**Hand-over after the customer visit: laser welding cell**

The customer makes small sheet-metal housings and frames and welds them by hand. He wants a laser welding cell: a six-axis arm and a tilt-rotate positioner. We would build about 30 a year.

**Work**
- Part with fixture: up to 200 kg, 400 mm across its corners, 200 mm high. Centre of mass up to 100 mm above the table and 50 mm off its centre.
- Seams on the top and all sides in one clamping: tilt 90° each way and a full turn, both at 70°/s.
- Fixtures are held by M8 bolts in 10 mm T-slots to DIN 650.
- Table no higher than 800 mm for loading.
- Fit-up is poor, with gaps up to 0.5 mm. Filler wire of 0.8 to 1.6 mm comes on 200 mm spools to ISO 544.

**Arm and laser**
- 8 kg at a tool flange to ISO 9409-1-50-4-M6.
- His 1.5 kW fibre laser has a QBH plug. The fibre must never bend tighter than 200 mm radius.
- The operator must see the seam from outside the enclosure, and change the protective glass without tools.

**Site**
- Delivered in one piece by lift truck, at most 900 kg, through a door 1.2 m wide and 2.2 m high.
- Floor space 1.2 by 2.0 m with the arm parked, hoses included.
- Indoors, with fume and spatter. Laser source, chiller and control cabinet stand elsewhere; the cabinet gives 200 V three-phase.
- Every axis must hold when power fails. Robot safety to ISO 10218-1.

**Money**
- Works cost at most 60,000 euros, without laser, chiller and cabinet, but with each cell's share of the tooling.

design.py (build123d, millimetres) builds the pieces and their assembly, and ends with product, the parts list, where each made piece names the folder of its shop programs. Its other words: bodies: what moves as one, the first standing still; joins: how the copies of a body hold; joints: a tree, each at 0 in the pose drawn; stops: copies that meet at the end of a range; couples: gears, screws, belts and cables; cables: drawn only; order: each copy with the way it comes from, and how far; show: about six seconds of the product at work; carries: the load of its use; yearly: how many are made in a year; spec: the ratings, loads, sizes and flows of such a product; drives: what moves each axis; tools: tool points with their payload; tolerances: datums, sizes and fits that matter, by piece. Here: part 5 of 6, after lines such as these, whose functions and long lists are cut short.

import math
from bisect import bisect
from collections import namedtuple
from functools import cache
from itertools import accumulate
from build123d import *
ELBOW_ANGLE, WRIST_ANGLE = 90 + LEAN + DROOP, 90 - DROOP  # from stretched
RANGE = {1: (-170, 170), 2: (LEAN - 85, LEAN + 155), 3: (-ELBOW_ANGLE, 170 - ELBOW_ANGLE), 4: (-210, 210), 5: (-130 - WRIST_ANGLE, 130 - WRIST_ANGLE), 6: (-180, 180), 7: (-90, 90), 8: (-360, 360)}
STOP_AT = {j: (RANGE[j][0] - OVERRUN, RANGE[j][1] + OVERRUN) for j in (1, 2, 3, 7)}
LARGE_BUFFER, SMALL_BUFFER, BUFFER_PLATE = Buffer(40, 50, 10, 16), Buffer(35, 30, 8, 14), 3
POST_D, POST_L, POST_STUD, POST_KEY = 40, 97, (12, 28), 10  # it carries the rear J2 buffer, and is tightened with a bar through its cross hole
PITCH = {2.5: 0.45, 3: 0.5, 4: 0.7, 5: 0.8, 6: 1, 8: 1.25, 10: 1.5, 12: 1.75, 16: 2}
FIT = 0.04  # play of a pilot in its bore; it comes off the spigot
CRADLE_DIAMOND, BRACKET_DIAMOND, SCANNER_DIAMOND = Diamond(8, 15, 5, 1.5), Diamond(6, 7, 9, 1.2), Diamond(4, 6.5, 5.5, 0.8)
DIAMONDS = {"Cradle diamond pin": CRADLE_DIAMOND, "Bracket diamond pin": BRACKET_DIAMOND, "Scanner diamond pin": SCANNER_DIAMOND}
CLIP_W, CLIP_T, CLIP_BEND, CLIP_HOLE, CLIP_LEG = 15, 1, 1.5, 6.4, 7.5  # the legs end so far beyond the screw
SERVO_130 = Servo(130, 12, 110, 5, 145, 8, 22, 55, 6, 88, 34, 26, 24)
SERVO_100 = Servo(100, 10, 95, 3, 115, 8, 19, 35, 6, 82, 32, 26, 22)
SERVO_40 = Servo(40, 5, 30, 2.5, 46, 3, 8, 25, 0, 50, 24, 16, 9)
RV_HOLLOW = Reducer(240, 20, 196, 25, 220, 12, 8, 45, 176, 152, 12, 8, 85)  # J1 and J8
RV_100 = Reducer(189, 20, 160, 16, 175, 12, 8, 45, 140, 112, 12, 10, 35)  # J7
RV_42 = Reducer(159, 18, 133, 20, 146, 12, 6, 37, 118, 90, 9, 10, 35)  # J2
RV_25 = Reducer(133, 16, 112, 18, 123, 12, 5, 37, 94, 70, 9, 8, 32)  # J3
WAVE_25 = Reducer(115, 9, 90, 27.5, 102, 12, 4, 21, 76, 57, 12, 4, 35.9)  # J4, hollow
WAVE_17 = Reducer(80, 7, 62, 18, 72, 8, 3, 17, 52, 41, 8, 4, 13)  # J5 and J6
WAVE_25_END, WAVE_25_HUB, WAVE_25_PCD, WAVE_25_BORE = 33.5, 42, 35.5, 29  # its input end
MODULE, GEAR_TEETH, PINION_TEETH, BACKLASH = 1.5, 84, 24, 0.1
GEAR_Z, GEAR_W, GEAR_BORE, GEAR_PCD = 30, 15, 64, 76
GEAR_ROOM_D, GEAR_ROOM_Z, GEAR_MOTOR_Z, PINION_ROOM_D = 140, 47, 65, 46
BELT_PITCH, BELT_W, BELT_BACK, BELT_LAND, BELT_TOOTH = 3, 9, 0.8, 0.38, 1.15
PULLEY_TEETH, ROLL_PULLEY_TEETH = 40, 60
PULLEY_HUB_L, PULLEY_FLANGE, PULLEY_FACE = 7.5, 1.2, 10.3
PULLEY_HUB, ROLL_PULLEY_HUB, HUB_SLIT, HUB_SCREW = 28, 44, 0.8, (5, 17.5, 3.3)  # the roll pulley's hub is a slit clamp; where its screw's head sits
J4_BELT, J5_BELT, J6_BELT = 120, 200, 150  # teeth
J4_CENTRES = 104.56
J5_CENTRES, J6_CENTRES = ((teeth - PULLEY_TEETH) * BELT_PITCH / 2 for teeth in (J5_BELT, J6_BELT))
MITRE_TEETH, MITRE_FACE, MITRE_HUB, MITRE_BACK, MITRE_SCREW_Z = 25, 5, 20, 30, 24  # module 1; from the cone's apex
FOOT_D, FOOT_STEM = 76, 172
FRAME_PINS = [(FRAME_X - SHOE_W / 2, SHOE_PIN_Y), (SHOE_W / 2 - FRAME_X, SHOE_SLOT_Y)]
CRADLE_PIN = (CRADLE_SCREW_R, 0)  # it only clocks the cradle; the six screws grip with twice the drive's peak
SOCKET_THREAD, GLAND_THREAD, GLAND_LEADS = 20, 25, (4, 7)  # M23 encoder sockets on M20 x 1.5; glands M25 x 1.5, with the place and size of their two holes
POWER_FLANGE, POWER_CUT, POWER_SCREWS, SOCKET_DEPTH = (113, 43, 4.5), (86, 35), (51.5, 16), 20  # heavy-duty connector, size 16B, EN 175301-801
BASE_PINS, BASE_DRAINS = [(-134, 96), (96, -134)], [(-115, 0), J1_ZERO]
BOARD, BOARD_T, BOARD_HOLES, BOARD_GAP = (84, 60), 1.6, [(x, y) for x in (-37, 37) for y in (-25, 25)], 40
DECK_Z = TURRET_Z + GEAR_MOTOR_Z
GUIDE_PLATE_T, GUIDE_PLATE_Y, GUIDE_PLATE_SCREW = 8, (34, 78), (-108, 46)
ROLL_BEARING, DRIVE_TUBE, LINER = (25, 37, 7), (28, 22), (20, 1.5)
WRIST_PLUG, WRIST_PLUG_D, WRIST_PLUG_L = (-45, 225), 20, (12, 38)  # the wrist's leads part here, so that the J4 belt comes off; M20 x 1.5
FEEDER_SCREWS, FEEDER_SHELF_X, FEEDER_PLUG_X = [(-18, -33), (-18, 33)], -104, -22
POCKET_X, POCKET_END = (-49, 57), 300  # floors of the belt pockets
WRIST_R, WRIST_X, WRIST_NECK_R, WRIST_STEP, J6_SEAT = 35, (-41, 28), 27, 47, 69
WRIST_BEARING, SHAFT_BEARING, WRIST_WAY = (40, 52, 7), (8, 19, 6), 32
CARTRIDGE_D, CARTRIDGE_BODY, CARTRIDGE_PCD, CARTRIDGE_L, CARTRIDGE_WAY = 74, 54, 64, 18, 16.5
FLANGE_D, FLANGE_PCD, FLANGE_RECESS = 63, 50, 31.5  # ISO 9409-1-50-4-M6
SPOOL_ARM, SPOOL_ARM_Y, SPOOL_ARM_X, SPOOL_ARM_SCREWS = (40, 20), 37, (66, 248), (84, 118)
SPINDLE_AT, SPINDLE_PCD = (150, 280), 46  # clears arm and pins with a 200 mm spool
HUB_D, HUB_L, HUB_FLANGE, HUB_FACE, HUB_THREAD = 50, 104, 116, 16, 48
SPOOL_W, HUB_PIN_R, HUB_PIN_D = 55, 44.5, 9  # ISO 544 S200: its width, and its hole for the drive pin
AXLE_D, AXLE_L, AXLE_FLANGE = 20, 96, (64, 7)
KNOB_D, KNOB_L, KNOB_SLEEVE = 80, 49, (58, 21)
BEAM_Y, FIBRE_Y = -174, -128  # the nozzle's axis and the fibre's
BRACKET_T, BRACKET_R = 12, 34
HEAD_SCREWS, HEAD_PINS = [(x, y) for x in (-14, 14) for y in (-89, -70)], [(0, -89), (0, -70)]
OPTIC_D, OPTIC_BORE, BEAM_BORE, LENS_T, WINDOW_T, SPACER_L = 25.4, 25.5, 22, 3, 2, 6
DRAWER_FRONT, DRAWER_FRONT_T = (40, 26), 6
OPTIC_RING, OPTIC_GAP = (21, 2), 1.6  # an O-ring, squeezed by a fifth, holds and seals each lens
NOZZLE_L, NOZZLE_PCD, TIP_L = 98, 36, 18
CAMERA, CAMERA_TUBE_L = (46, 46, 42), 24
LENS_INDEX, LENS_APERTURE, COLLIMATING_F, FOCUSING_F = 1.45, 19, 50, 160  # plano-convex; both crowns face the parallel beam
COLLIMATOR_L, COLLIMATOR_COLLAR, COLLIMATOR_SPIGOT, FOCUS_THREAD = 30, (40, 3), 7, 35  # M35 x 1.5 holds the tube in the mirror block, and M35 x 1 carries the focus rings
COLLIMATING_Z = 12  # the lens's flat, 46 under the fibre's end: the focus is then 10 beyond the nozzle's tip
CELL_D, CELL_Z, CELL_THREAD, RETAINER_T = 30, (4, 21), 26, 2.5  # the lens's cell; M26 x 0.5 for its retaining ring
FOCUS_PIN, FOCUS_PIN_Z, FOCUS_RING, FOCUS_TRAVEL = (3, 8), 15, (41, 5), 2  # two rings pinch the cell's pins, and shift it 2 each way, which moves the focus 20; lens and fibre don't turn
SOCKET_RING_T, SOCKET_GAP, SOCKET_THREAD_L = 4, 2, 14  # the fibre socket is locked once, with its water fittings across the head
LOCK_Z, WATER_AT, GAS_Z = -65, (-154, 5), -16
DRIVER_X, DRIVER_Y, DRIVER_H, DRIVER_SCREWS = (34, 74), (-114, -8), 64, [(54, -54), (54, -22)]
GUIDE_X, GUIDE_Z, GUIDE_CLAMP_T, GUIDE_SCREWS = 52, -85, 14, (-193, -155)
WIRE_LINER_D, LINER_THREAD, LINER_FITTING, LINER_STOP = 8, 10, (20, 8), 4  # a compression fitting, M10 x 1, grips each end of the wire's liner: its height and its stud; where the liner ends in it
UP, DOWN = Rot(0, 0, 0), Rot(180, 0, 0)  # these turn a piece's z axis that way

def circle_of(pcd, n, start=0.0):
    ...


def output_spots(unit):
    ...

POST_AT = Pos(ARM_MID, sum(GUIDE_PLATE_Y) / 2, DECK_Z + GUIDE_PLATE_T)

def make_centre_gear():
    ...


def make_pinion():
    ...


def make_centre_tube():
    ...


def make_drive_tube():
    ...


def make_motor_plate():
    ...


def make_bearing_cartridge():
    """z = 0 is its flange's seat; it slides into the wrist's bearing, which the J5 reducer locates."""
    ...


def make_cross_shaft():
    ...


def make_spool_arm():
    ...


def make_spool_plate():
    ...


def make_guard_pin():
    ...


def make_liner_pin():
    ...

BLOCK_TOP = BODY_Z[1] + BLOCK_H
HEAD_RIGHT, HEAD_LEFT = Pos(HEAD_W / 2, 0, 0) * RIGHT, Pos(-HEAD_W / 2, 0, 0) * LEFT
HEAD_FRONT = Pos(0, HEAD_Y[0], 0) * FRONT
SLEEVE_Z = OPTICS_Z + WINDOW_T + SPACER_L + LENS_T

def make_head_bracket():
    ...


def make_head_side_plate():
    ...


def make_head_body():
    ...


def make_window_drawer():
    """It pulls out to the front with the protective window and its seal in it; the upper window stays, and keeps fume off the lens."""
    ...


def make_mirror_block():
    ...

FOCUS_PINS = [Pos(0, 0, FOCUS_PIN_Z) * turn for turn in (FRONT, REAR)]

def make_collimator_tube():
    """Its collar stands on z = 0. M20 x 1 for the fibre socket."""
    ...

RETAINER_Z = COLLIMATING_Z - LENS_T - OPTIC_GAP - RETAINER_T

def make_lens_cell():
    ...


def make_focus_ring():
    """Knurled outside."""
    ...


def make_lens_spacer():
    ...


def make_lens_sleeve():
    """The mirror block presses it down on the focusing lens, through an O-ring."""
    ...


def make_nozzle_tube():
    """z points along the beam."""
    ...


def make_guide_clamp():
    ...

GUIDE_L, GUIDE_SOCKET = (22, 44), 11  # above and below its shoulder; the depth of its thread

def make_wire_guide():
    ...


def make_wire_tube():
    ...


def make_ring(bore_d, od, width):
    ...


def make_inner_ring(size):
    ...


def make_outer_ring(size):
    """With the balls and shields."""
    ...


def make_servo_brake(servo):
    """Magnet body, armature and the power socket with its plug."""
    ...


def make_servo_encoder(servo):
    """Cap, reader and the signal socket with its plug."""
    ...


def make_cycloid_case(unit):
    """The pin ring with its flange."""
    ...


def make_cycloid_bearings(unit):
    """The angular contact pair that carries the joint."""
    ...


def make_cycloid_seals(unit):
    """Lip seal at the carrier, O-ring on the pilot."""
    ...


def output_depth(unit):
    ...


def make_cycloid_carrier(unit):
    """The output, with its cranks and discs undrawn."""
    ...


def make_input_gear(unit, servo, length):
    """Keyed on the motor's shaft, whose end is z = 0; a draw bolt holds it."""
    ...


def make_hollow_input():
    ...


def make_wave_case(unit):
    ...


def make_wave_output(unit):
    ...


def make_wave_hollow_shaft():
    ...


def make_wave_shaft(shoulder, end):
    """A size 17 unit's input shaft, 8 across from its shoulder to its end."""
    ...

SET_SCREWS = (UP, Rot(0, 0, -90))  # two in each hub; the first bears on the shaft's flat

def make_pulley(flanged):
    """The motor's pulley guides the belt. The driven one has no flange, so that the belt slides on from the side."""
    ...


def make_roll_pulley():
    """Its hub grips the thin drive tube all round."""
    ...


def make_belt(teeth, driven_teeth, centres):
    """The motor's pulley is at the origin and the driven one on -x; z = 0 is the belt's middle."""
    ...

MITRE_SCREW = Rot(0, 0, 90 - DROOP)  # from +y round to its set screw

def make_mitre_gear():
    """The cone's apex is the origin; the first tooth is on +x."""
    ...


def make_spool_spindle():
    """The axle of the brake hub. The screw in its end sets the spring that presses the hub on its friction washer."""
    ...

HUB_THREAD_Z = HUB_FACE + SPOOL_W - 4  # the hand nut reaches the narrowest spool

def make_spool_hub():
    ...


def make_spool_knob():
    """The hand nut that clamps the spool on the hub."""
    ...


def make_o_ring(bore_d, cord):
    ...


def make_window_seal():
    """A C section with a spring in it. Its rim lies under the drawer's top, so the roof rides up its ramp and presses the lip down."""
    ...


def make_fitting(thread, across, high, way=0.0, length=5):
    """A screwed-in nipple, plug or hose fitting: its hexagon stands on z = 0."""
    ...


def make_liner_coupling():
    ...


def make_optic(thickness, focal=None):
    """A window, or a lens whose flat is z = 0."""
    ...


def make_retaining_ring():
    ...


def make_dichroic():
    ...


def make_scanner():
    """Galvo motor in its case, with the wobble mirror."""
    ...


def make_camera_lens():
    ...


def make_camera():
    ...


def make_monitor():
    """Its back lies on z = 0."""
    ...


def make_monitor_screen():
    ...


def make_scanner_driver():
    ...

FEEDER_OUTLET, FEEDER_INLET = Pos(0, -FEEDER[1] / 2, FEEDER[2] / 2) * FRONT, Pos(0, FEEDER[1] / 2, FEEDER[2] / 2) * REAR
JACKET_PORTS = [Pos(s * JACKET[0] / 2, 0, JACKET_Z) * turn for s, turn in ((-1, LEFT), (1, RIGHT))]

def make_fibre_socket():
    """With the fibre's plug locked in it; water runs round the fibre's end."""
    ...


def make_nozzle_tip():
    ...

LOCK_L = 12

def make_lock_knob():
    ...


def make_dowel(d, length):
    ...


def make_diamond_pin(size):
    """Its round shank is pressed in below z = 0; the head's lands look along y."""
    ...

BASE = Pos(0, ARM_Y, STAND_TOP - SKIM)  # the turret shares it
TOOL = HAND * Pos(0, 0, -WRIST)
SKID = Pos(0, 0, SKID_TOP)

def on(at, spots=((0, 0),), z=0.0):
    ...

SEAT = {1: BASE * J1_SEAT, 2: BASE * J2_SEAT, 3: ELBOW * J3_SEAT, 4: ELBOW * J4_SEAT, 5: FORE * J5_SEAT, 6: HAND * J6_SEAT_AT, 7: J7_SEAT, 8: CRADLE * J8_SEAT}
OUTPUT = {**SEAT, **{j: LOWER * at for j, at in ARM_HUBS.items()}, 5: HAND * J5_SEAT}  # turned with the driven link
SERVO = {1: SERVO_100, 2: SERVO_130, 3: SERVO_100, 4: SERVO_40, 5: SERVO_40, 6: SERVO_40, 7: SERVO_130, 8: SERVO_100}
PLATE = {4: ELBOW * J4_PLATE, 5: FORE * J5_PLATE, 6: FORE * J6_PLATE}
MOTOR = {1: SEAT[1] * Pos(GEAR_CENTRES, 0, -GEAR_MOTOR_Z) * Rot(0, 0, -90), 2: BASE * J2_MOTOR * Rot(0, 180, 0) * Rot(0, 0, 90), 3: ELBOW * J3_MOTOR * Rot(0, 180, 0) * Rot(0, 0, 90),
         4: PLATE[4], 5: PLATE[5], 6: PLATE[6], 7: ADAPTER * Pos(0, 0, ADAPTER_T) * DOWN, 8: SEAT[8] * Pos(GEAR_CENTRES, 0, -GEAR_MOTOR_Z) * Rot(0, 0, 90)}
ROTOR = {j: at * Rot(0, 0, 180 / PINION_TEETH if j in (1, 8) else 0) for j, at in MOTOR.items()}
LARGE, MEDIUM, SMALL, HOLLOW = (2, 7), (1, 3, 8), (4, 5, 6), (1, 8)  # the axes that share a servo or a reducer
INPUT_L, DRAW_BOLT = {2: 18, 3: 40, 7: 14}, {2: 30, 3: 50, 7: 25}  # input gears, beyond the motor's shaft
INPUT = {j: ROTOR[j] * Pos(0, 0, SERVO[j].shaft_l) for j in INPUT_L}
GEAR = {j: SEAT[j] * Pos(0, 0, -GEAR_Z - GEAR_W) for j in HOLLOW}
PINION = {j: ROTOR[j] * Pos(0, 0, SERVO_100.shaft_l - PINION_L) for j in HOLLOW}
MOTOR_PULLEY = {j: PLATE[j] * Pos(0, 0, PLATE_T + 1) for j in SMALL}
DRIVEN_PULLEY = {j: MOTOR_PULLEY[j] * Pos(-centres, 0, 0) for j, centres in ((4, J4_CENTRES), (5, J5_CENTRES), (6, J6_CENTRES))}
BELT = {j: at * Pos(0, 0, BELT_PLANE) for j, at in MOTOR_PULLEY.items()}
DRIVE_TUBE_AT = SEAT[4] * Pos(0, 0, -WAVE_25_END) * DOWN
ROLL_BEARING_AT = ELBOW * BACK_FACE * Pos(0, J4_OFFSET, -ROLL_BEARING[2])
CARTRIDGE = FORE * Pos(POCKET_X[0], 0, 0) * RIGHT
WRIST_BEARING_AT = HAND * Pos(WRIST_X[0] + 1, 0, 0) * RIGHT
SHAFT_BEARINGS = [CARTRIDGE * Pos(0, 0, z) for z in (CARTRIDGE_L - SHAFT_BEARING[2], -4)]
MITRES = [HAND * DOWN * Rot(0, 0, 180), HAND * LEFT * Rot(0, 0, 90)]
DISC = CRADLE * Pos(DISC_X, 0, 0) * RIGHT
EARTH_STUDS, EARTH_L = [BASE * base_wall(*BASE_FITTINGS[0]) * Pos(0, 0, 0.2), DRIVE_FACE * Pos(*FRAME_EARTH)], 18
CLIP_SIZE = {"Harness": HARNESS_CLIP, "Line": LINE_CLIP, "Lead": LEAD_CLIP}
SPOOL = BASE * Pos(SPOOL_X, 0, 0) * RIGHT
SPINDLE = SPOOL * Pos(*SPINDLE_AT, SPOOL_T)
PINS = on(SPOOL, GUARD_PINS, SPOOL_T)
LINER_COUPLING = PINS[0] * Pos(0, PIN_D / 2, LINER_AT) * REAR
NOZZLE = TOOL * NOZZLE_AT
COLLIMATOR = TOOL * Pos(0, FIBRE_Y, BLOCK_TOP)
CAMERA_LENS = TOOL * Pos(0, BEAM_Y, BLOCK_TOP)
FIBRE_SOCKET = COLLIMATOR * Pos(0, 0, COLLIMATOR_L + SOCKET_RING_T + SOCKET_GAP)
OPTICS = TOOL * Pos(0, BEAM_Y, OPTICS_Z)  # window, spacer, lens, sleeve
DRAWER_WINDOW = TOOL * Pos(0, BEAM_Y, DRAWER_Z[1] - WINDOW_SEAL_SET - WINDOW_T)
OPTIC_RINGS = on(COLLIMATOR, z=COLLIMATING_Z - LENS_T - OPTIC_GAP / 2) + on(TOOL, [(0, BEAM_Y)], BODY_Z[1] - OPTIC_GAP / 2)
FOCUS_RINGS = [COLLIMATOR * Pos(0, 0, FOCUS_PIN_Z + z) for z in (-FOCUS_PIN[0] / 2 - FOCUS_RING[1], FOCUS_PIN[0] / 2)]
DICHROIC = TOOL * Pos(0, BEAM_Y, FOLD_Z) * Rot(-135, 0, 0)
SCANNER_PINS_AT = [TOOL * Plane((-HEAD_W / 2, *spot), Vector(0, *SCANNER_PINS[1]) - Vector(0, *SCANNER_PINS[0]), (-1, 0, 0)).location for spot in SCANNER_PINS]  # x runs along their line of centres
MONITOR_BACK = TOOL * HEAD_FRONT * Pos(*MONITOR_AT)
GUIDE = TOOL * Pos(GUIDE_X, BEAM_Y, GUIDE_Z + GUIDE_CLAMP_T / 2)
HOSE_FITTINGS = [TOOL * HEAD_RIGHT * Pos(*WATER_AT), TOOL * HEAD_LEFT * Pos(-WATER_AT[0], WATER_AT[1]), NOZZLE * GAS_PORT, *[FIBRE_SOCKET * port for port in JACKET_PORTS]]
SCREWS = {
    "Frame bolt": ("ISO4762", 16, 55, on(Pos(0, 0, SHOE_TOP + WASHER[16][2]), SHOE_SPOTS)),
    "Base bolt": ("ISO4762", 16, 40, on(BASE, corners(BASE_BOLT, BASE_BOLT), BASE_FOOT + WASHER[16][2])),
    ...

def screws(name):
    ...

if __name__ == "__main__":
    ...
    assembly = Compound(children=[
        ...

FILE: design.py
        *[MOTOR[j] * make_servo_brake(SERVO_40) for j in SMALL],  # Small servo brake
        *[MOTOR[j] * make_servo_encoder(SERVO_40) for j in SMALL],  # Small servo encoder
        *[SEAT[j] * make_cycloid_case(RV_HOLLOW) for j in HOLLOW],  # Hollow reducer case
        *[SEAT[j] * make_cycloid_bearings(RV_HOLLOW) for j in HOLLOW],  # Hollow reducer bearings
        *[SEAT[j] * make_cycloid_seals(RV_HOLLOW) for j in HOLLOW],  # Hollow reducer seals
        *[SEAT[j] * make_cycloid_carrier(RV_HOLLOW) for j in HOLLOW],  # Hollow reducer carrier
        *[SEAT[j] * make_hollow_input() for j in HOLLOW],  # Hollow reducer input
        *[GEAR[j] * make_centre_gear() for j in HOLLOW],  # Centre gear
        *[PINION[j] * make_pinion() for j in HOLLOW],  # Pinion
        *[SEAT[j] * Pos(0, 0, -GEAR_MOTOR_Z) * make_centre_tube() for j in HOLLOW],  # Centre tube
        SEAT[2] * make_cycloid_case(RV_42),  # J2 reducer case-1
        SEAT[2] * make_cycloid_bearings(RV_42),  # J2 reducer bearings-1
        SEAT[2] * make_cycloid_seals(RV_42),  # J2 reducer seals-1
        OUTPUT[2] * make_cycloid_carrier(RV_42),  # J2 reducer carrier-1
        INPUT[2] * make_input_gear(RV_42, SERVO[2], INPUT_L[2]),  # J2 reducer input-1
        SEAT[3] * make_cycloid_case(RV_25),  # J3 reducer case-1
        SEAT[3] * make_cycloid_bearings(RV_25),  # J3 reducer bearings-1
        SEAT[3] * make_cycloid_seals(RV_25),  # J3 reducer seals-1
        OUTPUT[3] * make_cycloid_carrier(RV_25),  # J3 reducer carrier-1
        INPUT[3] * make_input_gear(RV_25, SERVO[3], INPUT_L[3]),  # J3 reducer input-1
        SEAT[7] * make_cycloid_case(RV_100),  # J7 reducer case-1
        SEAT[7] * make_cycloid_bearings(RV_100),  # J7 reducer bearings-1
        SEAT[7] * make_cycloid_seals(RV_100),  # J7 reducer seals-1
        SEAT[7] * make_cycloid_carrier(RV_100),  # J7 reducer carrier-1
        INPUT[7] * make_input_gear(RV_100, SERVO[7], INPUT_L[7]),  # J7 reducer input-1
        SEAT[4] * make_wave_case(WAVE_25),  # J4 reducer case-1
        SEAT[4] * make_wave_output(WAVE_25),  # J4 reducer output-1
        SEAT[4] * make_wave_hollow_shaft(),  # J4 reducer input-1
        SEAT[5] * make_wave_case(WAVE_17),  # J5 reducer case-1
        OUTPUT[5] * make_wave_output(WAVE_17),  # J5 reducer output-1
        SEAT[5] * make_wave_shaft(WAVE_17.depth + 1, WAVE_17.depth + 21),  # J5 reducer input-1
        SEAT[6] * make_wave_case(WAVE_17),  # J6 reducer case-1
        SEAT[6] * make_wave_output(WAVE_17),  # J6 reducer output-1
        SEAT[6] * Rot(0, 0, 180) * MITRE_SCREW * make_wave_shaft(J6_SEAT - MITRE_BACK, J6_SEAT - 14),  # J6 reducer input-1
        DRIVE_TUBE_AT * make_drive_tube(),  # Drive tube-1
        ROLL_BEARING_AT * make_inner_ring(ROLL_BEARING),  # Tube bearing inner ring-1
        ROLL_BEARING_AT * make_outer_ring(ROLL_BEARING),  # Tube bearing outer ring-1
        *[PLATE[j] * make_motor_plate() for j in SMALL],  # Motor plate
        *[at * make_pulley(flanged=True) for at in MOTOR_PULLEY.values()],  # Pulley
        *[DRIVEN_PULLEY[j] * make_pulley(flanged=False) for j in (5, 6)],  # Driven pulley
        DRIVEN_PULLEY[4] * make_roll_pulley(),  # Roll pulley-1
        BELT[4] * make_belt(J4_BELT, ROLL_PULLEY_TEETH, J4_CENTRES),  # J4 belt-1
        BELT[5] * make_belt(J5_BELT, PULLEY_TEETH, J5_CENTRES),  # J5 belt-1
        BELT[6] * make_belt(J6_BELT, PULLEY_TEETH, J6_CENTRES),  # J6 belt-1
        CARTRIDGE * make_bearing_cartridge(),  # Bearing cartridge-1
        CARTRIDGE * make_cross_shaft(),  # Cross shaft-1
        *[at * make_inner_ring(SHAFT_BEARING) for at in SHAFT_BEARINGS],  # Shaft bearing inner ring
        *[at * make_outer_ring(SHAFT_BEARING) for at in SHAFT_BEARINGS],  # Shaft bearing outer ring
        WRIST_BEARING_AT * make_inner_ring(WRIST_BEARING),  # Wrist bearing inner ring-1
        WRIST_BEARING_AT * make_outer_ring(WRIST_BEARING),  # Wrist bearing outer ring-1
        *[at * make_mitre_gear() for at in MITRES],  # Mitre gear
        CARTRIDGE * Pos(0, 0, CARTRIDGE_L) * make_ring(8.05, 14, -POCKET_X[0] - CARTRIDGE_L - MITRE_BACK),  # Mitre shim-1
        BASE * Pos(0, SPOOL_ARM_Y, DECK_Z) * make_spool_arm(),  # Spool arm-1
        SPOOL * make_spool_plate(),  # Spool plate-1
        SPINDLE * make_spool_spindle(),  # Spool spindle-1
        SPINDLE * make_spool_hub(),  # Spool hub-1
        SPINDLE * Pos(0, 0, HUB_FACE + SPOOL_W) * make_spool_knob(),  # Spool knob-1
        PINS[0] * make_liner_pin(),  # Liner pin-1
        PINS[1] * make_guard_pin(),  # Guard pin-1
        LINER_COUPLING * make_liner_coupling(),  # Liner coupling-1
        TOOL * Pos(FLANGE_PCD / 2, 0) * DOWN * make_diamond_pin(BRACKET_DIAMOND),  # Bracket diamond pin-1
        TOOL * Pos(*HEAD_PINS[1], -BRACKET_T) * Rot(0, 0, 90) * make_diamond_pin(BRACKET_DIAMOND),  # Bracket diamond pin-2
        TOOL * Pos(*HEAD_PINS[0], -BRACKET_T - 8) * make_dowel(6, 16),  # Dowel-1
        *[at * make_dowel(8, 30) for at in on(BASE, BASE_PINS, -15) + on(SKID, FRAME_PINS, -15)],  # Locating pin
        DISC * Pos(*CRADLE_PIN) * DOWN * make_diamond_pin(CRADLE_DIAMOND),  # Cradle diamond pin-1
        TOOL * make_head_bracket(),  # Head bracket-1
        TOOL * HEAD_RIGHT * make_head_side_plate(),  # Head side plate-1
        TOOL * make_head_body(),  # Head body-1
        TOOL * make_mirror_block(),  # Mirror block-1
        DICHROIC * make_dichroic(),  # Dichroic mirror-1
        TOOL * make_scanner(),  # Scanner-1
        SCANNER_PINS_AT[0] * Pos(0, 0, -SCANNER_DIAMOND.shank) * make_dowel(4, 12),  # Scanner dowel-1
        SCANNER_PINS_AT[1] * make_diamond_pin(SCANNER_DIAMOND),  # Scanner diamond pin-1
        COLLIMATOR * make_collimator_tube(),  # Collimator tube-1
        COLLIMATOR * make_lens_cell(),  # Lens cell-1
        COLLIMATOR * Pos(0, 0, COLLIMATING_Z) * DOWN * make_optic(LENS_T, COLLIMATING_F),  # Collimating lens-1
        COLLIMATOR * Pos(0, 0, RETAINER_Z) * make_retaining_ring(),  # Retaining ring-1
        *[COLLIMATOR * at * Pos(0, 0, BEAM_BORE / 2 + 0.5) * make_dowel(*FOCUS_PIN) for at in FOCUS_PINS],  # Focus pin
        *[at * make_focus_ring() for at in FOCUS_RINGS],  # Focus ring
        FIBRE_SOCKET * make_fibre_socket(),  # Fibre socket-1
        COLLIMATOR * Pos(0, 0, COLLIMATOR_L) * make_ring(20, 30, SOCKET_RING_T),  # Focus lock ring-1
        CAMERA_LENS * make_camera_lens(),  # Camera lens-1
        CAMERA_LENS * Pos(0, 0, CAMERA_TUBE_L) * make_camera(),  # Camera-1
        OPTICS * Pos(0, 0, WINDOW_T + SPACER_L) * make_optic(LENS_T, FOCUSING_F),  # Focusing lens-1
        TOOL * Pos(0, BEAM_Y, SLEEVE_Z) * make_lens_sleeve(),  # Lens sleeve-1
        TOOL * make_window_drawer(),  # Window drawer-1
        *[at * make_optic(WINDOW_T) for at in (OPTICS, DRAWER_WINDOW)],  # Protective window
        DRAWER_WINDOW * Pos(0, 0, WINDOW_T) * make_window_seal(),  # Window seal-1
        OPTICS * Pos(0, 0, WINDOW_T) * make_lens_spacer(),  # Lens spacer-1

        *[at * make_o_ring(*OPTIC_RING) for at in OPTIC_RINGS],  # Optics O-ring
        NOZZLE * make_nozzle_tube(),  # Nozzle tube-1
        NOZZLE * Pos(0, 0, NOZZLE_L) * make_nozzle_tip(),  # Nozzle tip-1
        TOOL * HEAD_FRONT * Pos(0, LOCK_Z, DRAWER_FRONT_T) * make_lock_knob(),  # Lock knob-1
        *[at * make_fitting(5, 8, 16, 2.5) for at in HOSE_FITTINGS],  # Hose fitting
        MONITOR_BACK * make_monitor(),  # Monitor-1
        MONITOR_BACK * make_monitor_screen(),  # Monitor screen-1
        TOOL * make_scanner_driver(),  # Scanner driver-1
        TOOL * Pos(0, 0, GUIDE_Z) * make_guide_clamp(),  # Guide clamp-1
        GUIDE * make_wire_guide(),  # Wire guide-1
        GUIDE * Pos(0, 0, GUIDE_L[0] - LINER_FITTING[1] - 1) * make_wire_tube(),  # Wire tube-1
        *screws("Frame bolt"),  # Frame bolt
        *screws("Base bolt"),  # Base bolt
        *screws("J1 case screw"),  # J1 case screw
        *screws("J2 case screw"),  # J2 case screw
        *screws("J3 case screw"),  # J3 case screw
        *screws("J4 case screw"),  # J4 case screw
        *screws("J5 case screw"),  # J5 case screw
        *screws("J6 case screw"),  # J6 case screw
        *screws("J7 case screw"),  # J7 case screw
        *screws("J8 case screw"),  # J8 case screw
        *screws("J1 output screw"),  # J1 output screw
        *screws("J2 output screw"),  # J2 output screw
        *screws("J3 output screw"),  # J3 output screw
        *screws("J4 output screw"),  # J4 output screw
        *screws("J5 output screw"),  # J5 output screw
        *screws("J6 output screw"),  # J6 output screw
        *screws("J7 output screw"),  # J7 output screw
        *screws("J8 output screw"),  # J8 output screw
        *screws("J1 motor screw"),  # J1 motor screw
        *screws("J2 motor screw"),  # J2 motor screw
        *screws("J3 motor screw"),  # J3 motor screw
        *screws("J4 motor screw"),  # J4 motor screw
        *screws("J5 motor screw"),  # J5 motor screw
        *screws("J6 motor screw"),  # J6 motor screw
        *screws("J7 motor screw"),  # J7 motor screw
        *screws("J8 motor screw"),  # J8 motor screw
        *screws("J2 draw bolt"),  # J2 draw bolt
        *screws("J3 draw bolt"),  # J3 draw bolt
        *screws("J7 draw bolt"),  # J7 draw bolt
        *screws("J1 gear screw"),  # J1 gear screw
        *screws("J8 gear screw"),  # J8 gear screw
        *screws("J1 pinion set screw"),  # J1 pinion set screw
        *screws("J8 pinion set screw"),  # J8 pinion set screw
        *screws("J4 plate screw"),  # J4 plate screw
        *screws("J5 plate screw"),  # J5 plate screw
        *screws("J6 plate screw"),  # J6 plate screw
        *screws("J4 motor set screw"),  # J4 motor set screw
        *screws("J5 motor set screw"),  # J5 motor set screw
        *screws("J6 motor set screw"),  # J6 motor set screw
        *screws("Roll pulley screw"),  # Roll pulley screw
        *screws("J5 pulley set screw"),  # J5 pulley set screw
        *screws("J6 pulley set screw"),  # J6 pulley set screw
        *screws("J6 mitre set screw"),  # J6 mitre set screw
        *screws("Cross mitre set screw"),  # Cross mitre set screw
        *screws("Drive tube screw"),  # Drive tube screw
        *screws("Cartridge screw"),  # Cartridge screw
        *screws("Adapter screw"),  # Adapter screw
        *screws("Cradle screw"),  # Cradle screw
        *screws("Idler housing screw"),  # Idler housing screw
        *screws("Idler bolt"),  # Idler bolt
        *screws("Idler cap screw"),  # Idler cap screw
        *screws("Table bolt"),  # Table bolt
        *screws("Tilt cover screw"),  # Tilt cover screw
        *screws("Table cover screw"),  # Table cover screw
        *screws("Connector plate screw"),  # Connector plate screw
        *screws("Shelf screw"),  # Shelf screw
        *screws("Power socket screw"),  # Power socket screw
        *screws("Spacer screw"),  # Spacer screw
        *screws("Board screw"),  # Board screw
        *screws("Conduit clamp screw"),  # Conduit clamp screw
        *screws("Harness clip screw"),  # Harness clip screw
        *screws("Line clip screw"),  # Line clip screw
        *screws("Lead clip screw"),  # Lead clip screw
        *screws("Harness bar screw"),  # Harness bar screw
        *screws("Guide plate screw"),  # Guide plate screw
        *screws("Line guide screw"),  # Line guide screw
        *screws("Stop bar screw"),  # Stop bar screw
        *screws("Tilt dog screw"),  # Tilt dog screw
        *screws("Belt cover screw"),  # Belt cover screw
        *screws("Cable box screw"),  # Cable box screw
        *screws("Cable lid screw"),  # Cable lid screw
        *screws("Right cover screw"),  # Right cover screw
        *screws("Left cover screw"),  # Left cover screw
        *screws("Shroud screw"),  # Shroud screw
        *screws("Spool arm screw"),  # Spool arm screw
        *screws("Spindle screw"),  # Spindle screw
        *screws("Guard pin screw"),  # Guard pin screw
        *screws("Bracket screw"),  # Bracket screw
        *screws("Feeder screw"),  # Feeder screw
        *screws("Driver screw"),  # Driver screw
        *screws("Head mounting screw"),  # Head mounting screw
        *screws("Side plate screw"),  # Side plate screw
        *screws("Mirror block screw"),  # Mirror block screw
        *screws("Scanner screw"),  # Scanner screw
        *screws("Monitor screw"),  # Monitor screw
        *screws("Nozzle screw"),  # Nozzle screw
        *screws("Guide clamp screw"),  # Guide clamp screw
        *screws("Guide set screw"),  # Guide set screw
    ])


# ================================================================ product
def copies(name, *numbers):
    """All of a screw's copies, or the numbered ones of any piece."""
    return [f"{name}-{k}" for k in numbers or range(1, len(SCREWS[name][3]) + 1 if name in SCREWS else 2)]


def every(*names):
    return [copy for name in names for copy in ([name] if name[-1].isdigit() and "-" in name else copies(name))]


def point(at, *xyz):
    return [round(v, 3) for v in (at * Pos(*xyz) if xyz else at).position]


def way(at, sign=1):
    return [round(sign * v, 6) + 0 for v in Plane(at).z_dir]


def made(name, material, finish, *threads):
    return {name: {"folder": name.lower().replace(" ", "_"), "material": material, "finish": finish, **({"threads": list(threads)} if threads else {})}}


def bought(name, what, material, finish, grams, *threads):
    return {name: {"bought": what, "material": material, "finish": finish, "grams": grams, **({"threads": list(threads)} if threads else {})}}


def rubber(name, what, grams):
    return bought(name, what, "rubber NBR", "black rubber", grams)


def thread(male, d, start, end, pitch=None):
    return {"male": male, "d": d, "pitch": pitch or PITCH[d], "from": list(start), "to": list(end)}


def tapped(spots, d, z0, z1):
    return [thread(False, d, (x, y, z0), (x, y, z1)) for x, y in spots]


def servo_pieces(size, servo, what, grams):
    tip = tapped([(0, 0)], 6, servo.shaft_l, servo.shaft_l - 16) if servo.key else []
    return {**bought(f"{size} servo stator", what, "aluminium", "black paint", round(0.52 * grams)), **bought(f"{size} servo rotor", what, "steel", "bright steel", round(0.25 * grams), *tip),
            **bought(f"{size} servo brake", what, "steel", "black paint", round(0.19 * grams)), **bought(f"{size} servo encoder", what, "aluminium", "black paint", round(0.04 * grams))}


def cycloid_pieces(name, unit, what, finish, grams, *input_threads):
    output = tapped(output_spots(unit), unit.out_screw, unit.out_z, unit.out_z - output_depth(unit))
    return {**bought(f"{name} reducer case", what, "alloy steel", finish, grams[0]), **bought(f"{name} reducer bearings", what, "bearing steel", "bright steel", grams[1]),
            **bought(f"{name} reducer seals", what, "rubber NBR", "black rubber", grams[2]), **bought(f"{name} reducer carrier", what, "alloy steel", "grey steel", grams[3], *output),
            **bought(f"{name} reducer input", what, "alloy steel", "bright steel", grams[4], *input_threads)}


def wave_pieces(name, unit, what, finish, grams, *input_threads):
    output = tapped(output_spots(unit), unit.out_screw, unit.out_z, unit.out_z - output_depth(unit))
    return {**bought(f"{name} reducer case", what, "alloy steel", finish, grams[0]), **bought(f"{name} reducer output", what, "bearing steel", "bright steel", grams[1], *output),
            **bought(f"{name} reducer input", what, "alloy steel", "bright steel", grams[2], *input_threads)}


def bearing_pieces(name, what, grams, inner=0.3):
    return {k: v for ring, share in (("inner", inner), ("outer", 1 - inner)) for k, v in bought(f"{name} bearing {ring} ring", what, "bearing steel", "bright steel", round(share * grams, 1)).items()}


def clip_pieces(name, band_grams, liner_grams):
    what = f"pipe clip DIN 3016-1, {CLIP_SIZE[name].d} x {CLIP_W}, rubber-lined steel, M6"
    return {**bought(f"{name} clip band", what, "zinc steel", "zinc steel", band_grams), f"{name} clip liner": {"bought": what, "material": "rubber", "finish": "black rubber", "grams": liner_grams, "flexible": True}}


def buffer_pieces(size, buffer, grams, stud_grams):
    what = f"polyurethane stop buffer {buffer.d} x {buffer.high}, 92 Shore A, on a steel plate with a stud M{buffer.stud}"
    return {**bought(f"{size} buffer", what, "TPU", "#ece6d6 plastic", grams), **bought(f"{size} buffer stud", what, "steel", "zinc steel", stud_grams, stud(buffer.stud, buffer.stud_l))}


def diamond_pin(name, grams):
    size = DIAMONDS[name]
    return bought(name, f"diamond locating pin, hardened and ground steel, shank {size.d} s6 x {size.shank}, head {size.d - FIT:g} x {size.head}", "hardened steel", "bright steel", grams)


def hub_threads(hub, z, at=UP):
    return [thread(False, 4, point(at * turn, 0, hub / 2, z), point(at * turn, 0, 4, z)) for turn in SET_SCREWS]


def stud(d, length, pitch=None):
    return thread(True, d, (0, 0, 0), (0, 0, -length), pitch)


WHITE, IVORY, BLACK, BLACK_AL = "#f4f5f6 paint", "#e9e6e0 paint", "black paint", "#1b1b1d anodised aluminium"
S235, C45, SHEET, IRON, DUCTILE, A356, AL = "mild steel S235", "steel C45", "steel DC01", "cast iron", "ductile iron", "aluminium A356", "aluminium 6061-T6"  # the turret takes the blows of the J1 and J2 stops, and is of EN-GJS-500-7
SPOOL_HUB = "wire spool hub for ISO 544 S200 with drive pin and sprung friction brake, set from 0.1 to 1 N m"
POWER_CONNECTOR = "heavy-duty modular connector 16B, bulkhead housing and hood, coded, 400 V, 9 contacts of 40 A, 24 of 10 A and earth"
BRIGHT_SCREWS = {"Frame bolt": "zinc steel", "J7 case screw": "#c9a93c yellow zinc steel", "Tilt cover screw": "stainless steel", "Right cover screw": "stainless steel", "Left cover screw": "stainless steel", "Monitor screw": "stainless steel"}

PIECES = {
    **{k: v for name in ("Skid plate", "Foot pad", "Stand leg", "Long rail", "Short rail", "Stand top", "Drive upright", "Idler upright", "U plate", "Centre rib", "Frame foot", "Gusset", "Buffer block") for k, v in made(name, S235, IVORY).items()},
    **{k: v for cover in ("Tilt", "Table") for part in ("wrap", "front", "rear") for k, v in made(f"{cover} cover {part}", SHEET, IVORY).items()},
    **made("Motor adapter", S235, "blackened steel"), **made("Drive disc", C45, "blackened steel"), **made("Cradle", IRON, BLACK), **made("Table", S235, "blackened steel"), **made("Table cap", S235, "blackened steel"),
    **made("Stop bar", S235, WHITE), **made("Stop post", C45, WHITE, stud(*POST_STUD)), **made("Tilt dog", C45, "blackened steel"), **made("Socket shelf", S235, IVORY), **made("Feeder plate", S235, WHITE),
    **made("Guide plate", S235, WHITE), **made("Line guide", "PA12", "white plastic"), **made("Harness bar", AL, "aluminium"),
    **made("Idler housing", C45, "blackened steel"), **made("Idler shaft", "alloy steel 42CrMo4", "blackened steel"), **made("Idler cap", AL, BLACK_AL),
    **made("Centre gear", "alloy steel 42CrMo4", "blackened steel"), **made("Pinion", "alloy steel 42CrMo4", "blackened steel"), **made("Centre tube", C45, "blackened steel"),
    **made("Base", IRON, WHITE), **made("Turret", DUCTILE, WHITE, thread(False, POST_STUD[0], point(POST_AT, 0, 0, -GUIDE_PLATE_T), point(POST_AT, 0, 0, -POST_STUD[1] - 3))),
    **made("Lower arm", A356, WHITE), **made("Elbow", A356, WHITE), **made("Forearm", A356, WHITE), **made("Wrist housing", A356, WHITE),
    **made("Connector plate", S235, BLACK), **made("Battery board", "FR4", "green"), **made("Side cover", AL, WHITE), **made("Motor plate", S235, "zinc steel"),
    **made("Conduit clamp", "PA12", "white plastic"), **made("Belt cover", "PA12", "#ece6de plastic"), **made("Cable box", "PA12", "white plastic"), **made("Cable box lid", "PA12", "white plastic"), **made("Motor shroud", "PA12", "black plastic"),
    **made("Drive tube", C45, "bright steel"), **made("Cable liner", AL, "aluminium"), **made("Bearing cartridge", AL, "aluminium"), **made("Cross shaft", C45, "bright steel"), **made("Tool flange", C45, "blackened steel"),
    **made("Spool arm", S235, "#7c8388 paint"), **made("Spool plate", S235, "#8d8b80 paint"),
    **made("Guard pin", "stainless steel 303", "stainless steel"), **made("Liner pin", "stainless steel 303", "stainless steel"),
    **made("Head bracket", AL, "#a9a79e anodised aluminium"), **made("Head side plate", AL, "#a9a79e anodised aluminium"), **made("Head body", AL, "#c4bfb4 anodised aluminium"), **made("Guide clamp", AL, "#c4bfb4 anodised aluminium"),
    **made("Mirror block", AL, BLACK_AL, thread(False, FOCUS_THREAD, (0, FIBRE_Y, BLOCK_TOP), (0, FIBRE_Y, BLOCK_TOP - COLLIMATOR_SPIGOT - 2), 1.5)),
    **made("Collimator tube", AL, BLACK_AL, stud(FOCUS_THREAD, COLLIMATOR_SPIGOT, 1.5), thread(True, FOCUS_THREAD, (0, 0, COLLIMATOR_L), (0, 0, COLLIMATOR_COLLAR[1]), 1)),
    **made("Focus ring", AL, BLACK_AL, thread(False, FOCUS_THREAD, (0, 0, 0), (0, 0, FOCUS_RING[1]), 1)),
    **made("Lens spacer", AL, BLACK_AL), **made("Lens sleeve", AL, BLACK_AL), **made("Window drawer", AL, BLACK_AL), **made("Lens cell", "brass C360", "brass"),
    **made("Nozzle tube", "stainless steel 303", "stainless steel"), **made("Wire guide", "brass C360", "brass"), **made("Wire tube", "stainless steel 304", "stainless steel"),
    **servo_pieces("Large", SERVO_130, "AC servo motor 200 V 2 kW, 6.4 N m, flange 130, with 24 V brake and absolute encoder", 8400),
    **servo_pieces("Medium", SERVO_100, "AC servo motor 200 V 1 kW, 3.2 N m, flange 100, with 24 V brake and absolute encoder", 4600),
    **servo_pieces("Small", SERVO_40, "AC servo motor 200 V 150 W, 0.48 N m, flange 40, with 24 V brake and absolute encoder", 700),
    **cycloid_pieces("Hollow", RV_HOLLOW, "cycloidal reducer, hollow, size 100, 36.75 to 1, 980 N m", "grey steel", (5900, 690, 20, 8500, 1780), *tapped(circle_of(GEAR_PCD, 6), 5, -GEAR_Z, 8 - GEAR_Z)),
    **cycloid_pieces("J2", RV_42, "cycloidal reducer, size 42, 126 to 1, 412 N m", WHITE, (2400, 420, 12, 3200, 200)),
    **cycloid_pieces("J3", RV_25, "cycloidal reducer, size 25, 126 to 1, 245 N m", WHITE, (1500, 300, 10, 1850, 290)),
    **cycloid_pieces("J7", RV_100, "cycloidal reducer, size 100, 161 to 1, 1000 N m", BLACK, (3800, 540, 15, 5400, 200)),
    **wave_pieces("J4", WAVE_25, "strain wave reducer, size 25 with a hollow shaft, 50 to 1, 39 N m", "grey steel", (1428, 420, 200), *tapped(circle_of(WAVE_25_PCD, 6), 3, -WAVE_25_END, 5.5 - WAVE_25_END)),
    **wave_pieces("J5", WAVE_17, "strain wave reducer, shaft unit 17, 80 to 1, 22 N m", "grey steel", (480, 180, 45)),
    **wave_pieces("J6", WAVE_17, "strain wave reducer, shaft unit 17, 50 to 1, 16 N m", "blackened steel", (480, 180, 60)),
    **bearing_pieces("Idler", "self-aligning ball bearing 2208-2RS, 40 x 80 x 23", 500, 0.62), **bearing_pieces("Tube", "ball bearing 6805-2RS, 25 x 37 x 7", 22),
    **bearing_pieces("Shaft", "ball bearing 698-2RS, 8 x 19 x 6", 7), **bearing_pieces("Wrist", "ball bearing 6808-2RS, 40 x 52 x 7", 33),
    **bought("Pulley", "timing pulley HTD 3M, 40 teeth, 9 mm belt, bore 8, with two flanges", "aluminium", "aluminium", 45, *hub_threads(PULLEY_HUB, PULLEY_HUB_L / 2)),
    **bought("Driven pulley", "timing pulley HTD 3M, 40 teeth, 9 mm belt, bore 8, without flanges", "aluminium", "aluminium", 41, *hub_threads(PULLEY_HUB, PULLEY_HUB_L / 2)),
    **bought("Roll pulley", "timing pulley HTD 3M, 60 teeth, 9 mm belt, bore 25, without flanges, with a slit clamp hub", "aluminium", "aluminium", 80, thread(False, 3, (-HUB_SLIT / 2, *HUB_SCREW[1:]), (-13, *HUB_SCREW[1:]))),
    **{f"J{j} belt": {"bought": f"timing belt round-tooth 3 mm, 9 wide, endless, {teeth * BELT_PITCH} long, {teeth} teeth", "material": "rubber", "finish": "black rubber", "grams": round(0.06 * teeth, 1), "flexible": True}
       for j, teeth in ((4, J4_BELT), (5, J5_BELT), (6, J6_BELT))},
    **bought("Mitre gear", "bevel gear, module 1, 25 teeth, 1 to 1, bore 8, hardened", "alloy steel", "blackened steel", 40, *hub_threads(MITRE_HUB, MITRE_SCREW_Z, MITRE_SCREW)),
    **bought("Mitre shim", "shim ring 8 x 14 x 1, steel, DIN 988", "steel", "bright steel", 0.8),  # a pack, chosen for the bevels' backlash
    **bought("Stop pin", "hardened dowel pin 20 m6 x 70, steel, ISO 8734", "hardened steel", "bright steel", 172), **buffer_pieces("Large", LARGE_BUFFER, 70, 39), **buffer_pieces("Small", SMALL_BUFFER, 31, 28),
    **bought("Spool spindle", SPOOL_HUB, "steel", "zinc steel", 400, *tapped(circle_of(SPINDLE_PCD, 3), 6, 0, AXLE_FLANGE[1])),
    **bought("Spool hub", SPOOL_HUB, "PA6-GF30", "black plastic", 290, thread(True, HUB_THREAD, (0, 0, HUB_L), (0, 0, HUB_THREAD_Z), 3)),
    **bought("Spool knob", "fluted hand nut M48 x 3 for a wire spool hub", "PA6-GF30", "black plastic", 110, thread(False, HUB_THREAD, (0, 0, 0), (0, 0, KNOB_L - 8), 3)),
    **bought("Levelling foot", "machine foot M16 x 130, steel base 76, 1500 kg", "steel", "chrome", 800, thread(True, 16, (0, 0, 46), (0, 0, FOOT_STEM))),
    **bought("Eye bolt", "eye bolt DIN580 M16, 700 kg, steel C15E, zinc-plated", "steel", "zinc steel", 280, stud(16, 27)),
    **bought("T nut", "T-slot nut DIN 508 M8 x 10", "steel", "blackened steel", 13, thread(False, 8, (0, 0, 6), (0, 0, -6))),
    **rubber("Grommet", "rubber grommet, hole 24, bore 18, wall 3", 2.6), **rubber("Harness grommet", "slit rubber grommet 49 x 14, grips a bundle of 25", 24),
    **rubber("Conduit grommet", "rubber sleeve grommet 32 x 50, grips a conduit of 25", 20), **rubber("Liner grommet", "slit rubber grommet 17 x 12, grips a bundle of 12.5", 1.8),
    **rubber("Tube seal", "rotary shaft seal 56 x 85 x 8, DIN 3760 A, NBR", 38), **rubber("Large end cap", "sealing end cap 35 x 7, NBR", 9), **rubber("Small end cap", "sealing end cap 32 x 7, NBR", 8),
    **clip_pieces("Lead", 9, 1.8), **clip_pieces("Harness", 16, 3.4), **clip_pieces("Line", 19, 4.2),
    **bought("Guide sleeve", "steel spacer sleeve, bore 6.4, outside 8, 48 long", "steel", "zinc steel", 7),
    **bought("Clip spacer", "aluminium round spacer M6 x 60, plain, outside 12", "aluminium", "aluminium", 13),
    **bought("Window trim", "edge trim, soft U section for 12 plate, 260 long", "TPE", "#dedbd4 plastic", 9), **bought("Hole trim", "edge trim, soft U section for 25 plate, 220 long", "TPE", "#dedbd4 plastic", 12),
    **bought("Cable gland", "cable gland M25 x 1.5 with a two-hole insert", "brass", "nickel", 45, stud(GLAND_THREAD, 8, 1.5)),
    **bought("Gland nut", "panel nut M25 x 1.5", "brass", "nickel", 14, thread(False, GLAND_THREAD, (0, 0, 0), (0, 0, 5), 1.5)),
    **bought("Wrist connector", "keyed round connector M20 x 1.5, socket with plug, 26 ways, 250 V 5 A", "aluminium", "nickel", 40, stud(WRIST_PLUG_D, WRIST_PLUG_L[0], 1.5)),
    **bought("Power socket", POWER_CONNECTOR, "aluminium", "grey paint", 260), **bought("Power plug", POWER_CONNECTOR, "aluminium", "black paint", 340),
    **bought("Socket", "round keyed signal socket M23 on M20 x 1.5, 17 ways, 60 V 7 A", "brass", "nickel", 55, stud(SOCKET_THREAD, SOCKET_DEPTH, 1.5)),
    **bought("Socket nut", "panel nut M20 x 1.5", "brass", "nickel", 6, thread(False, SOCKET_THREAD, (0, 0, 0), (0, 0, 4), 1.5)),
    **bought("Earth stud", "earthing stud M8", "brass", "brass", 24, stud(8, EARTH_L)), **bought("Tie stud", "ball stud M5, an anchor for cable ties", "steel", "blackened steel", 5, stud(5, 6)),
    **bought("Vent plug", "pressure equalising plug M8", "stainless steel", "grey steel", 14, stud(8, 10)),
    **bought("Grease nipple", "grease nipple DIN 71412 A, M6", "steel", "zinc steel", 4, stud(6, 5)), **bought("Grease outlet screw", "sealing screw M6 x 6", "steel", "zinc steel", 2, stud(6, 6)),
    **bought("Board spacer", "hexagon spacer M3 x 40, tapped through", "brass", "nickel", 7, thread(False, 3, (0, 0, 0), (0, 0, BOARD_GAP))),
    **bought("Core cap", "hole plug 38", "TPE", "#5f7486 plastic", 4), **bought("Cover plug", "hole plug 10", "TPE", "black plastic", 0.6),
    **bought("Liner coupling", "wire liner quick coupling M6", "PA6", "black plastic", 18, stud(6, 10)),
    **bought("Liner fitting", "compression fitting M10 x 1 for a wire liner of 8", "brass", "brass", 24, stud(LINER_THREAD, LINER_FITTING[1], 1)),
    **bought("Dichroic mirror", "dichroic mirror 26 x 28 x 2, reflects 1070 nm at 45 degrees", "glass", "clear", 3.2),
    **bought("Collimating lens", "plano-convex fused silica lens 25.4, f 50", "glass", "clear", 4), **bought("Focusing lens", "plano-convex fused silica lens 25.4, f 160", "glass", "clear", 4),
    **bought("Protective window", "fused silica window 25.4 x 2", "glass", "clear", 2),
    "Window seal": {"bought": "spring-loaded PTFE face seal 21 x 25.6 x 3", "material": "PTFE", "finish": "white plastic", "grams": 0.5, "flexible": True},
    **bought("Retaining ring", "lens retaining ring M26 x 0.5", "aluminium", BLACK_AL, 1, thread(True, CELL_THREAD, (0, 0, 0), (0, 0, RETAINER_T), 0.5)),
    **bought("Scanner", "galvo scanner with mirror, 15 V 20 W", "aluminium", "#a5a9a8 anodised aluminium", 480),
    **bought("Scanner driver", "galvo driver in its case, 15 V 25 W", "aluminium", "#9b9a8e anodised aluminium", 450, *tapped(DRIVER_SCREWS, 5, -BRACKET_T, -BRACKET_T - 10)),
    **bought("Fibre socket", "QBH fibre socket with its water-cooled plug, 1500 W", "stainless steel", "blackened steel", 170, stud(20, SOCKET_THREAD_L, 1), *[thread(False, 5, point(port), point(port, 0, 0, -6)) for port in JACKET_PORTS]),
    **bought("Focus lock ring", "knurled lock nut M20 x 1", "aluminium", BLACK_AL, 4, thread(False, 20, (0, 0, 0), (0, 0, SOCKET_RING_T), 1)),
    **bought("Camera lens", "video lens f 50, C-mount, M25 x 0.75 nose", "aluminium", BLACK_AL, 45, stud(25, 4, 0.75), thread(True, 25.4, (0, 0, CAMERA_TUBE_L), (0, 0, CAMERA_TUBE_L + 4), 0.794)),
    **bought("Camera", "welding camera, C-mount, 12 V 3 W", "aluminium", "#8e3b3b anodised aluminium", 190, thread(False, 25.4, (0, 0, 0), (0, 0, 6), 0.794)),
    **bought("Monitor", "3 inch aiming monitor, 12 V 2 W", "ABS", "#c9cfc4 plastic", 150), **bought("Monitor screen", "3 inch aiming monitor, 12 V 2 W", "glass", "#5d7280 plastic", 15),
    **bought("Wire feeder", "cold wire feed unit, 24 V 30 W, wire 0.8 to 1.6", "aluminium", "#9b9a8e anodised aluminium", 900, *tapped(FEEDER_SCREWS, 5, 0, 10),
             thread(False, LINER_THREAD, point(FEEDER_OUTLET), point(FEEDER_OUTLET, 0, 0, -LINER_FITTING[1] - 2), 1)),
    **bought("Nozzle tip", "laser welding nozzle M10 x 1", "copper", "copper", 12, stud(10, 8, 1)),
    **bought("Lock knob", "knurled thumb screw M5 x 12, head 28", "aluminium", "#6e4a58 anodised aluminium", 26, stud(5, LOCK_L)),
    **bought("Hose fitting", "push-in fitting M5 with sealant on its thread, 6 mm hose", "stainless steel", "stainless steel", 5, stud(5, 5)),
    **diamond_pin("Cradle diamond pin", 7), **diamond_pin("Bracket diamond pin", 2.7), **diamond_pin("Scanner diamond pin", 0.9),
    "Foot nut": {"bought": "ISO4032 M16"}, "Washer": {"bought": "ISO7089 M16"}, "Large washer": {"bought": "ISO7089 M10"}, "Small washer": {"bought": "ISO7089 M8"},
    "Optics O-ring": {"bought": "ORING 21x2"}, "Dowel": {"bought": "ISO2338 6x16"}, "Scanner dowel": {"bought": "ISO2338 4x12"}, "Focus pin": {"bought": "ISO2338 3x8"}, "Locating pin": {"bought": "ISO2338 8x30"},
    **{name: {"bought": f"{standard} {'' if standard == 'TAPPING' else 'M'}{d}x{length}", "finish": BRIGHT_SCREWS.get(name, "blackened steel")} for name, (standard, d, length, _) in SCREWS.items()},
}


def servo(j, *parts):
    size, axes = ("Large", LARGE) if j in LARGE else ("Medium", MEDIUM) if j in MEDIUM else ("Small", SMALL)
    return [f"{size} servo {part}-{axes.index(j) + 1}" for part in parts or ("stator", "brake", "encoder", "rotor")]


def reducer(j, *parts):
    parts = parts or (("case", "output", "input") if j in SMALL else ("case", "bearings", "seals", "carrier", "input"))
    return [f"Hollow reducer {part}-{HOLLOW.index(j) + 1}" if j in HOLLOW else f"J{j} reducer {part}-1" for part in parts]


def housed(j):
    """What stands still in the link that houses an axis's motor."""
    return servo(j, "stator", "brake", "encoder") + every(f"J{j} motor screw") + (every(f"Motor plate-{j - 3}", f"J{j} plate screw", f"J{j} belt") if j in SMALL else [])


def cased(j):
    return reducer(j, *(("case",) if j in SMALL else ("case", "bearings", "seals"))) + every(f"J{j} case screw")


def driven(j):
    return reducer(j, "output" if j in SMALL else "carrier") + every(f"J{j} output screw")


def buffers(size, *numbers):
    return copies(f"{size} buffer", *numbers) + copies(f"{size} buffer stud", *numbers)


TABLE_COVER_PIECES = every("Table cover wrap", "Table cover front", "Table cover rear")
J2_WASHERS, J3_WASHERS = copies("Large washer", *range(1, 10)), copies("Small washer", *range(1, 10))
BODIES = {
    "frame": every("Skid plate"),
    "cradle": every("Cradle", "Drive disc", "Cradle diamond pin", "Cradle screw", "Idler shaft", "Idler bearing inner ring", "Idler bolt", "Centre tube-2", "Grease nipple-5", "Grease outlet screw-5", "Large end cap-2",
                    "Tilt dog", "Tilt dog screw", "Cable gland-2", "Gland nut-2", "Table cover screw") + TABLE_COVER_PIECES + driven(7) + housed(8) + cased(8),
    "table": every("Table", "Table cap", "Table bolt", "Tube seal-2") + copies("T nut", *range(1, 7)) + driven(8),
    "turret": every("Turret", "Centre tube-1", "Grease nipple-1", "Grease nipple-2", "Grease outlet screw-1", "Grease outlet screw-2", "Harness grommet", "Conduit grommet", "Stop pin", "Stop post",
                    "Guide plate", "Guide plate screw", "Line guide-1", "Line guide-2", "Guide sleeve-1", "Guide sleeve-2", "Line guide screw",
                    "Spool arm", "Spool plate", "Spool spindle", "Liner pin", "Guard pin", "Liner coupling", "Spool arm screw", "Spindle screw", "Guard pin screw") + buffers("Large", 1, 2) + housed(1) + cased(1) + housed(2) + cased(2),
    "spool hub": every("Spool hub", "Spool knob"),
    "lower arm": every("Lower arm", "Core cap-1", "Core cap-2", "Conduit clamp-1", "Conduit clamp-2", "Conduit clamp screw", "Large end cap-1", "Small end cap") + J2_WASHERS + J3_WASHERS + driven(2) + driven(3),
    "elbow": every("Elbow", "Belt cover", "Belt cover screw", "Cable box", "Cable box screw", "Cable box lid", "Cable lid screw", "Feeder plate", "Wire feeder", "Feeder screw", "Liner fitting-1", "Cover plug",
                   "Grommet", "Wrist connector", "Grease nipple-3", "Grease outlet screw-3", "Tube bearing outer ring") + buffers("Small", 1, 2) + housed(3) + cased(3) + housed(4) + cased(4),
    "forearm": every("Forearm", "Cable liner", "Liner grommet", "Side cover-1", "Side cover-2", "Right cover screw", "Left cover screw", "Motor shroud-1", "Motor shroud-2", "Shroud screw", "Bearing cartridge", "Cartridge screw", "Wrist bearing inner ring",
                     "Shaft bearing outer ring-1", "Shaft bearing outer ring-2", "Tie stud") + driven(4) + housed(5) + housed(6) + cased(5),
    "wrist": every("Wrist housing", "Wrist bearing outer ring", "Grease nipple-6", "Grease outlet screw-6") + driven(5) + cased(6),
    "head": every("Tool flange", "Head bracket", "Head side plate", "Head body", "Mirror block", "Dichroic mirror", "Scanner", "Collimator tube", "Collimating lens", "Fibre socket", "Focus lock ring", "Camera lens", "Camera",
                  "Focusing lens", "Lens sleeve", "Window drawer", "Nozzle tube", "Nozzle tip", "Lock knob", "Monitor", "Monitor screen", "Scanner driver", "Guide clamp", "Wire guide", "Wire tube", "Bracket screw", "Driver screw", "Side plate screw", "Head mounting screw",
                  "Mirror block screw", "Scanner screw", "Monitor screw", "Nozzle screw", "Guide clamp screw", "Guide set screw", "Lens cell", "Retaining ring", "Lens spacer", "Window seal", "Liner fitting-2")
            + copies("Bracket diamond pin", 1, 2) + every("Dowel", "Scanner dowel", "Scanner diamond pin") + copies("Optics O-ring", 1, 2) + copies("Protective window", 1, 2) + copies("Focus pin", 1, 2) + copies("Focus ring", 1, 2) + copies("Hose fitting", 1, 2, 3, 4, 5) + driven(6),
    **{f"J{j} rotor": servo(j, "rotor") + reducer(j, "input") + every(f"J{j} draw bolt") for j in INPUT},
    **{f"J{j} rotor": servo(j, "rotor") + every(f"Pinion-{k}", f"J{j} pinion set screw") for k, j in enumerate(HOLLOW, 1)},
    **{f"J{j} input": reducer(j, "input") + every(f"Centre gear-{k}", f"J{j} gear screw") for k, j in enumerate(HOLLOW, 1)},
    **{f"J{j} rotor": servo(j, "rotor") + every(f"Pulley-{j - 3}", f"J{j} motor set screw") for j in SMALL},
    "J4 input": reducer(4, "input") + every("Drive tube", "Drive tube screw", "Tube bearing inner ring", "Roll pulley", "Roll pulley screw"),
    "J5 input": reducer(5, "input") + every("Driven pulley-1", "J5 pulley set screw"),
    "J6 input": reducer(6, "input") + every("Mitre gear-1", "J6 mitre set screw"),
    "J6 cross shaft": every("Cross shaft", "Mitre gear-2", "Mitre shim", "Cross mitre set screw", "Driven pulley-2", "J6 pulley set screw", "Shaft bearing inner ring-1", "Shaft bearing inner ring-2"),
}


def hinge(name, parent, moves, at, limits=None, sign=1):
    return {"name": name, "type": "hinge", "on": parent, "moves": moves, "at": point(at), "axis": way(at, sign), **({"range": list(limits)} if limits else {})}


HOUSING = {1: "turret", 2: "turret", 3: "elbow", 4: "elbow", 5: "forearm", 6: "forearm", 7: "frame", 8: "cradle"}  # the link that carries each motor
JOINTS = [
    hinge("J1", "frame", "turret", SEAT[1], RANGE[1], -1),  # the arm's own range; with the process line on, the controller holds J1 within 90 either way, which covers the whole table
    hinge("J2", "turret", "lower arm", SEAT[2], RANGE[2], -1),  # the arm's own range; the controller's zones keep it off the positioner and the stand
    hinge("J3", "lower arm", "elbow", SEAT[3], RANGE[3], -1),
    hinge("J4", "elbow", "forearm", SEAT[4], RANGE[4]),
    hinge("J5", "forearm", "wrist", SEAT[5], RANGE[5], -1),  # the wrist's own range; with this head on, the controller holds J5 above -110, which keeps the fibre socket off the forearm
    {**hinge("J6", "wrist", "head", SEAT[6], RANGE[6]), "after": {"J5": -WRIST_ANGLE}},  # the fibre limits it; the head swings right round with the wrist stretched, and from -95 to 105 at J5 = 0
    hinge("J7", "frame", "cradle", SEAT[7], RANGE[7], -1),
    hinge("J8", "cradle", "table", SEAT[8], RANGE[8]),
    {**hinge("spool", "turret", "spool hub", SPINDLE), "holds_by": ["Spool spindle-1", "Spool hub-1"]},
    *[hinge(f"J{j} rotor", HOUSING[j], f"J{j} rotor", ROTOR[j]) for j in ROTOR],
    *[hinge(f"J{j} input", "wrist" if j == 6 else HOUSING[j], f"J{j} input", SEAT[j]) for j in (1, 4, 5, 6, 8)],
    hinge("J6 cross shaft", "wrist", "J6 cross shaft", DRIVEN_PULLEY[6]),  # its bearings sit in the forearm, on the J5 axis; its turn is counted from the wrist, which carries the other bevel
]
RATIO = {1: 36.75, 2: -126, 3: 126, 4: -50, 5: 80, 6: -50, 7: -161, 8: 36.75}
STOP_PAIRS = {1: 2 * [["Stop pin-1", "Stop bar-1"]], 2: [[f"Large buffer-{k}", "Lower arm-1"] for k in (1, 2)], 3: [[f"Small buffer-{k}", "Lower arm-1"] for k in (1, 2)], 7: [[f"Small buffer-{k}", "Tilt dog-1"] for k in (3, 4)]}
STOPS = [{"joint": f"J{j}", "at": angle, "between": pair} for j, pairs in STOP_PAIRS.items() for angle, pair in zip(STOP_AT[j], pairs)]
COUPLES = [
    *[{"follows": f"J{j} rotor" if j in INPUT else f"J{j} input", "drive": f"J{j}", "ratio": RATIO[j], "between": reducer(j, "input", "output" if j in SMALL else "carrier"), "unit": True} for j in RATIO],
    *[{"follows": f"J{j} rotor", "drive": f"J{j} input", "ratio": -GEAR_TEETH / PINION_TEETH, "between": [f"Pinion-{k}", f"Centre gear-{k}"]} for k, j in enumerate(HOLLOW, 1)],
    {"follows": "J4 rotor", "drive": "J4 input", "between": ["Pulley-1", "Roll pulley-1"], "belt": "J4 belt-1"},
    {"follows": "J5 rotor", "drive": "J5 input", "between": ["Pulley-2", "Driven pulley-1"], "belt": "J5 belt-1"},
    {"follows": "J6 cross shaft", "drive": "J6 input", "ratio": -1, "between": ["Mitre gear-2", "Mitre gear-1"]},
    {"follows": "J6 rotor", "drive": "J6 cross shaft", "between": ["Pulley-3", "Driven pulley-2"], "belt": "J6 belt-1"},
]
# rated and peak torque at the joint: the motor through its gearing at 70 to 80%, or the reducer's limit; degrees a second
RATINGS = {1: (300, 900, 140), 2: (410, 1030, 160), 3: (245, 610, 170), 4: (25, 75, 450), 5: (22, 43, 375), 6: (16, 34, 550), 7: (820, 2450, 70), 8: (300, 900, 70)}
DRIVES = [{"joint": f"J{j}", "by": servo(j, "stator", "rotor"), "rated": rated, "peak": peak, "speed": speed, "brake": True, **({"with": "J5"} if j == 6 else {})} for j, (rated, peak, speed) in RATINGS.items()]

FOOT_AT = {1: (1, 2), 2: (2, 2), 3: (2, 1), 4: (1, 1)}  # frame foot: its upright (drive, idler) and its U plate
WELDS = [  # MIG fillets; TIG on the covers' corners
    *[(f"Foot pad-{k}", "Skid plate-1") for k in range(1, 7)],
    *[(f"Stand leg-{k}", other) for k in range(1, 5) for other in ("Skid plate-1", "Stand top-1", f"Long rail-{(k + 1) // 2}", f"Short rail-{2 - k % 2}")],
    *[(f"Short rail-{k}", f"Long rail-{n}") for k in (3, 4) for n in (1, 2)],
    *[(f"U plate-{k}", other) for k in (1, 2) for other in ("Drive upright-1", "Idler upright-1", "Centre rib-1")],
    *[(f"Frame foot-{k}", other) for k, (upright, plate) in FOOT_AT.items() for other in (("Drive upright-1", "Idler upright-1")[upright - 1], f"U plate-{plate}")],
    *[(f"Gusset-{k}", other) for k, foot in enumerate((1, 1, 2, 2, 4, 4, 3, 3), 1) for other in (f"Frame foot-{foot}", f"U plate-{FOOT_AT[foot][1]}")],
    *[(f"{cover} cover wrap-1", f"{cover} cover {side}-1") for cover in ("Tilt", "Table") for side in ("front", "rear")],
    ("Spool arm-1", "Spool plate-1"), ("Buffer block-1", "Drive upright-1"), ("Buffer block-2", "Drive upright-1"),
]
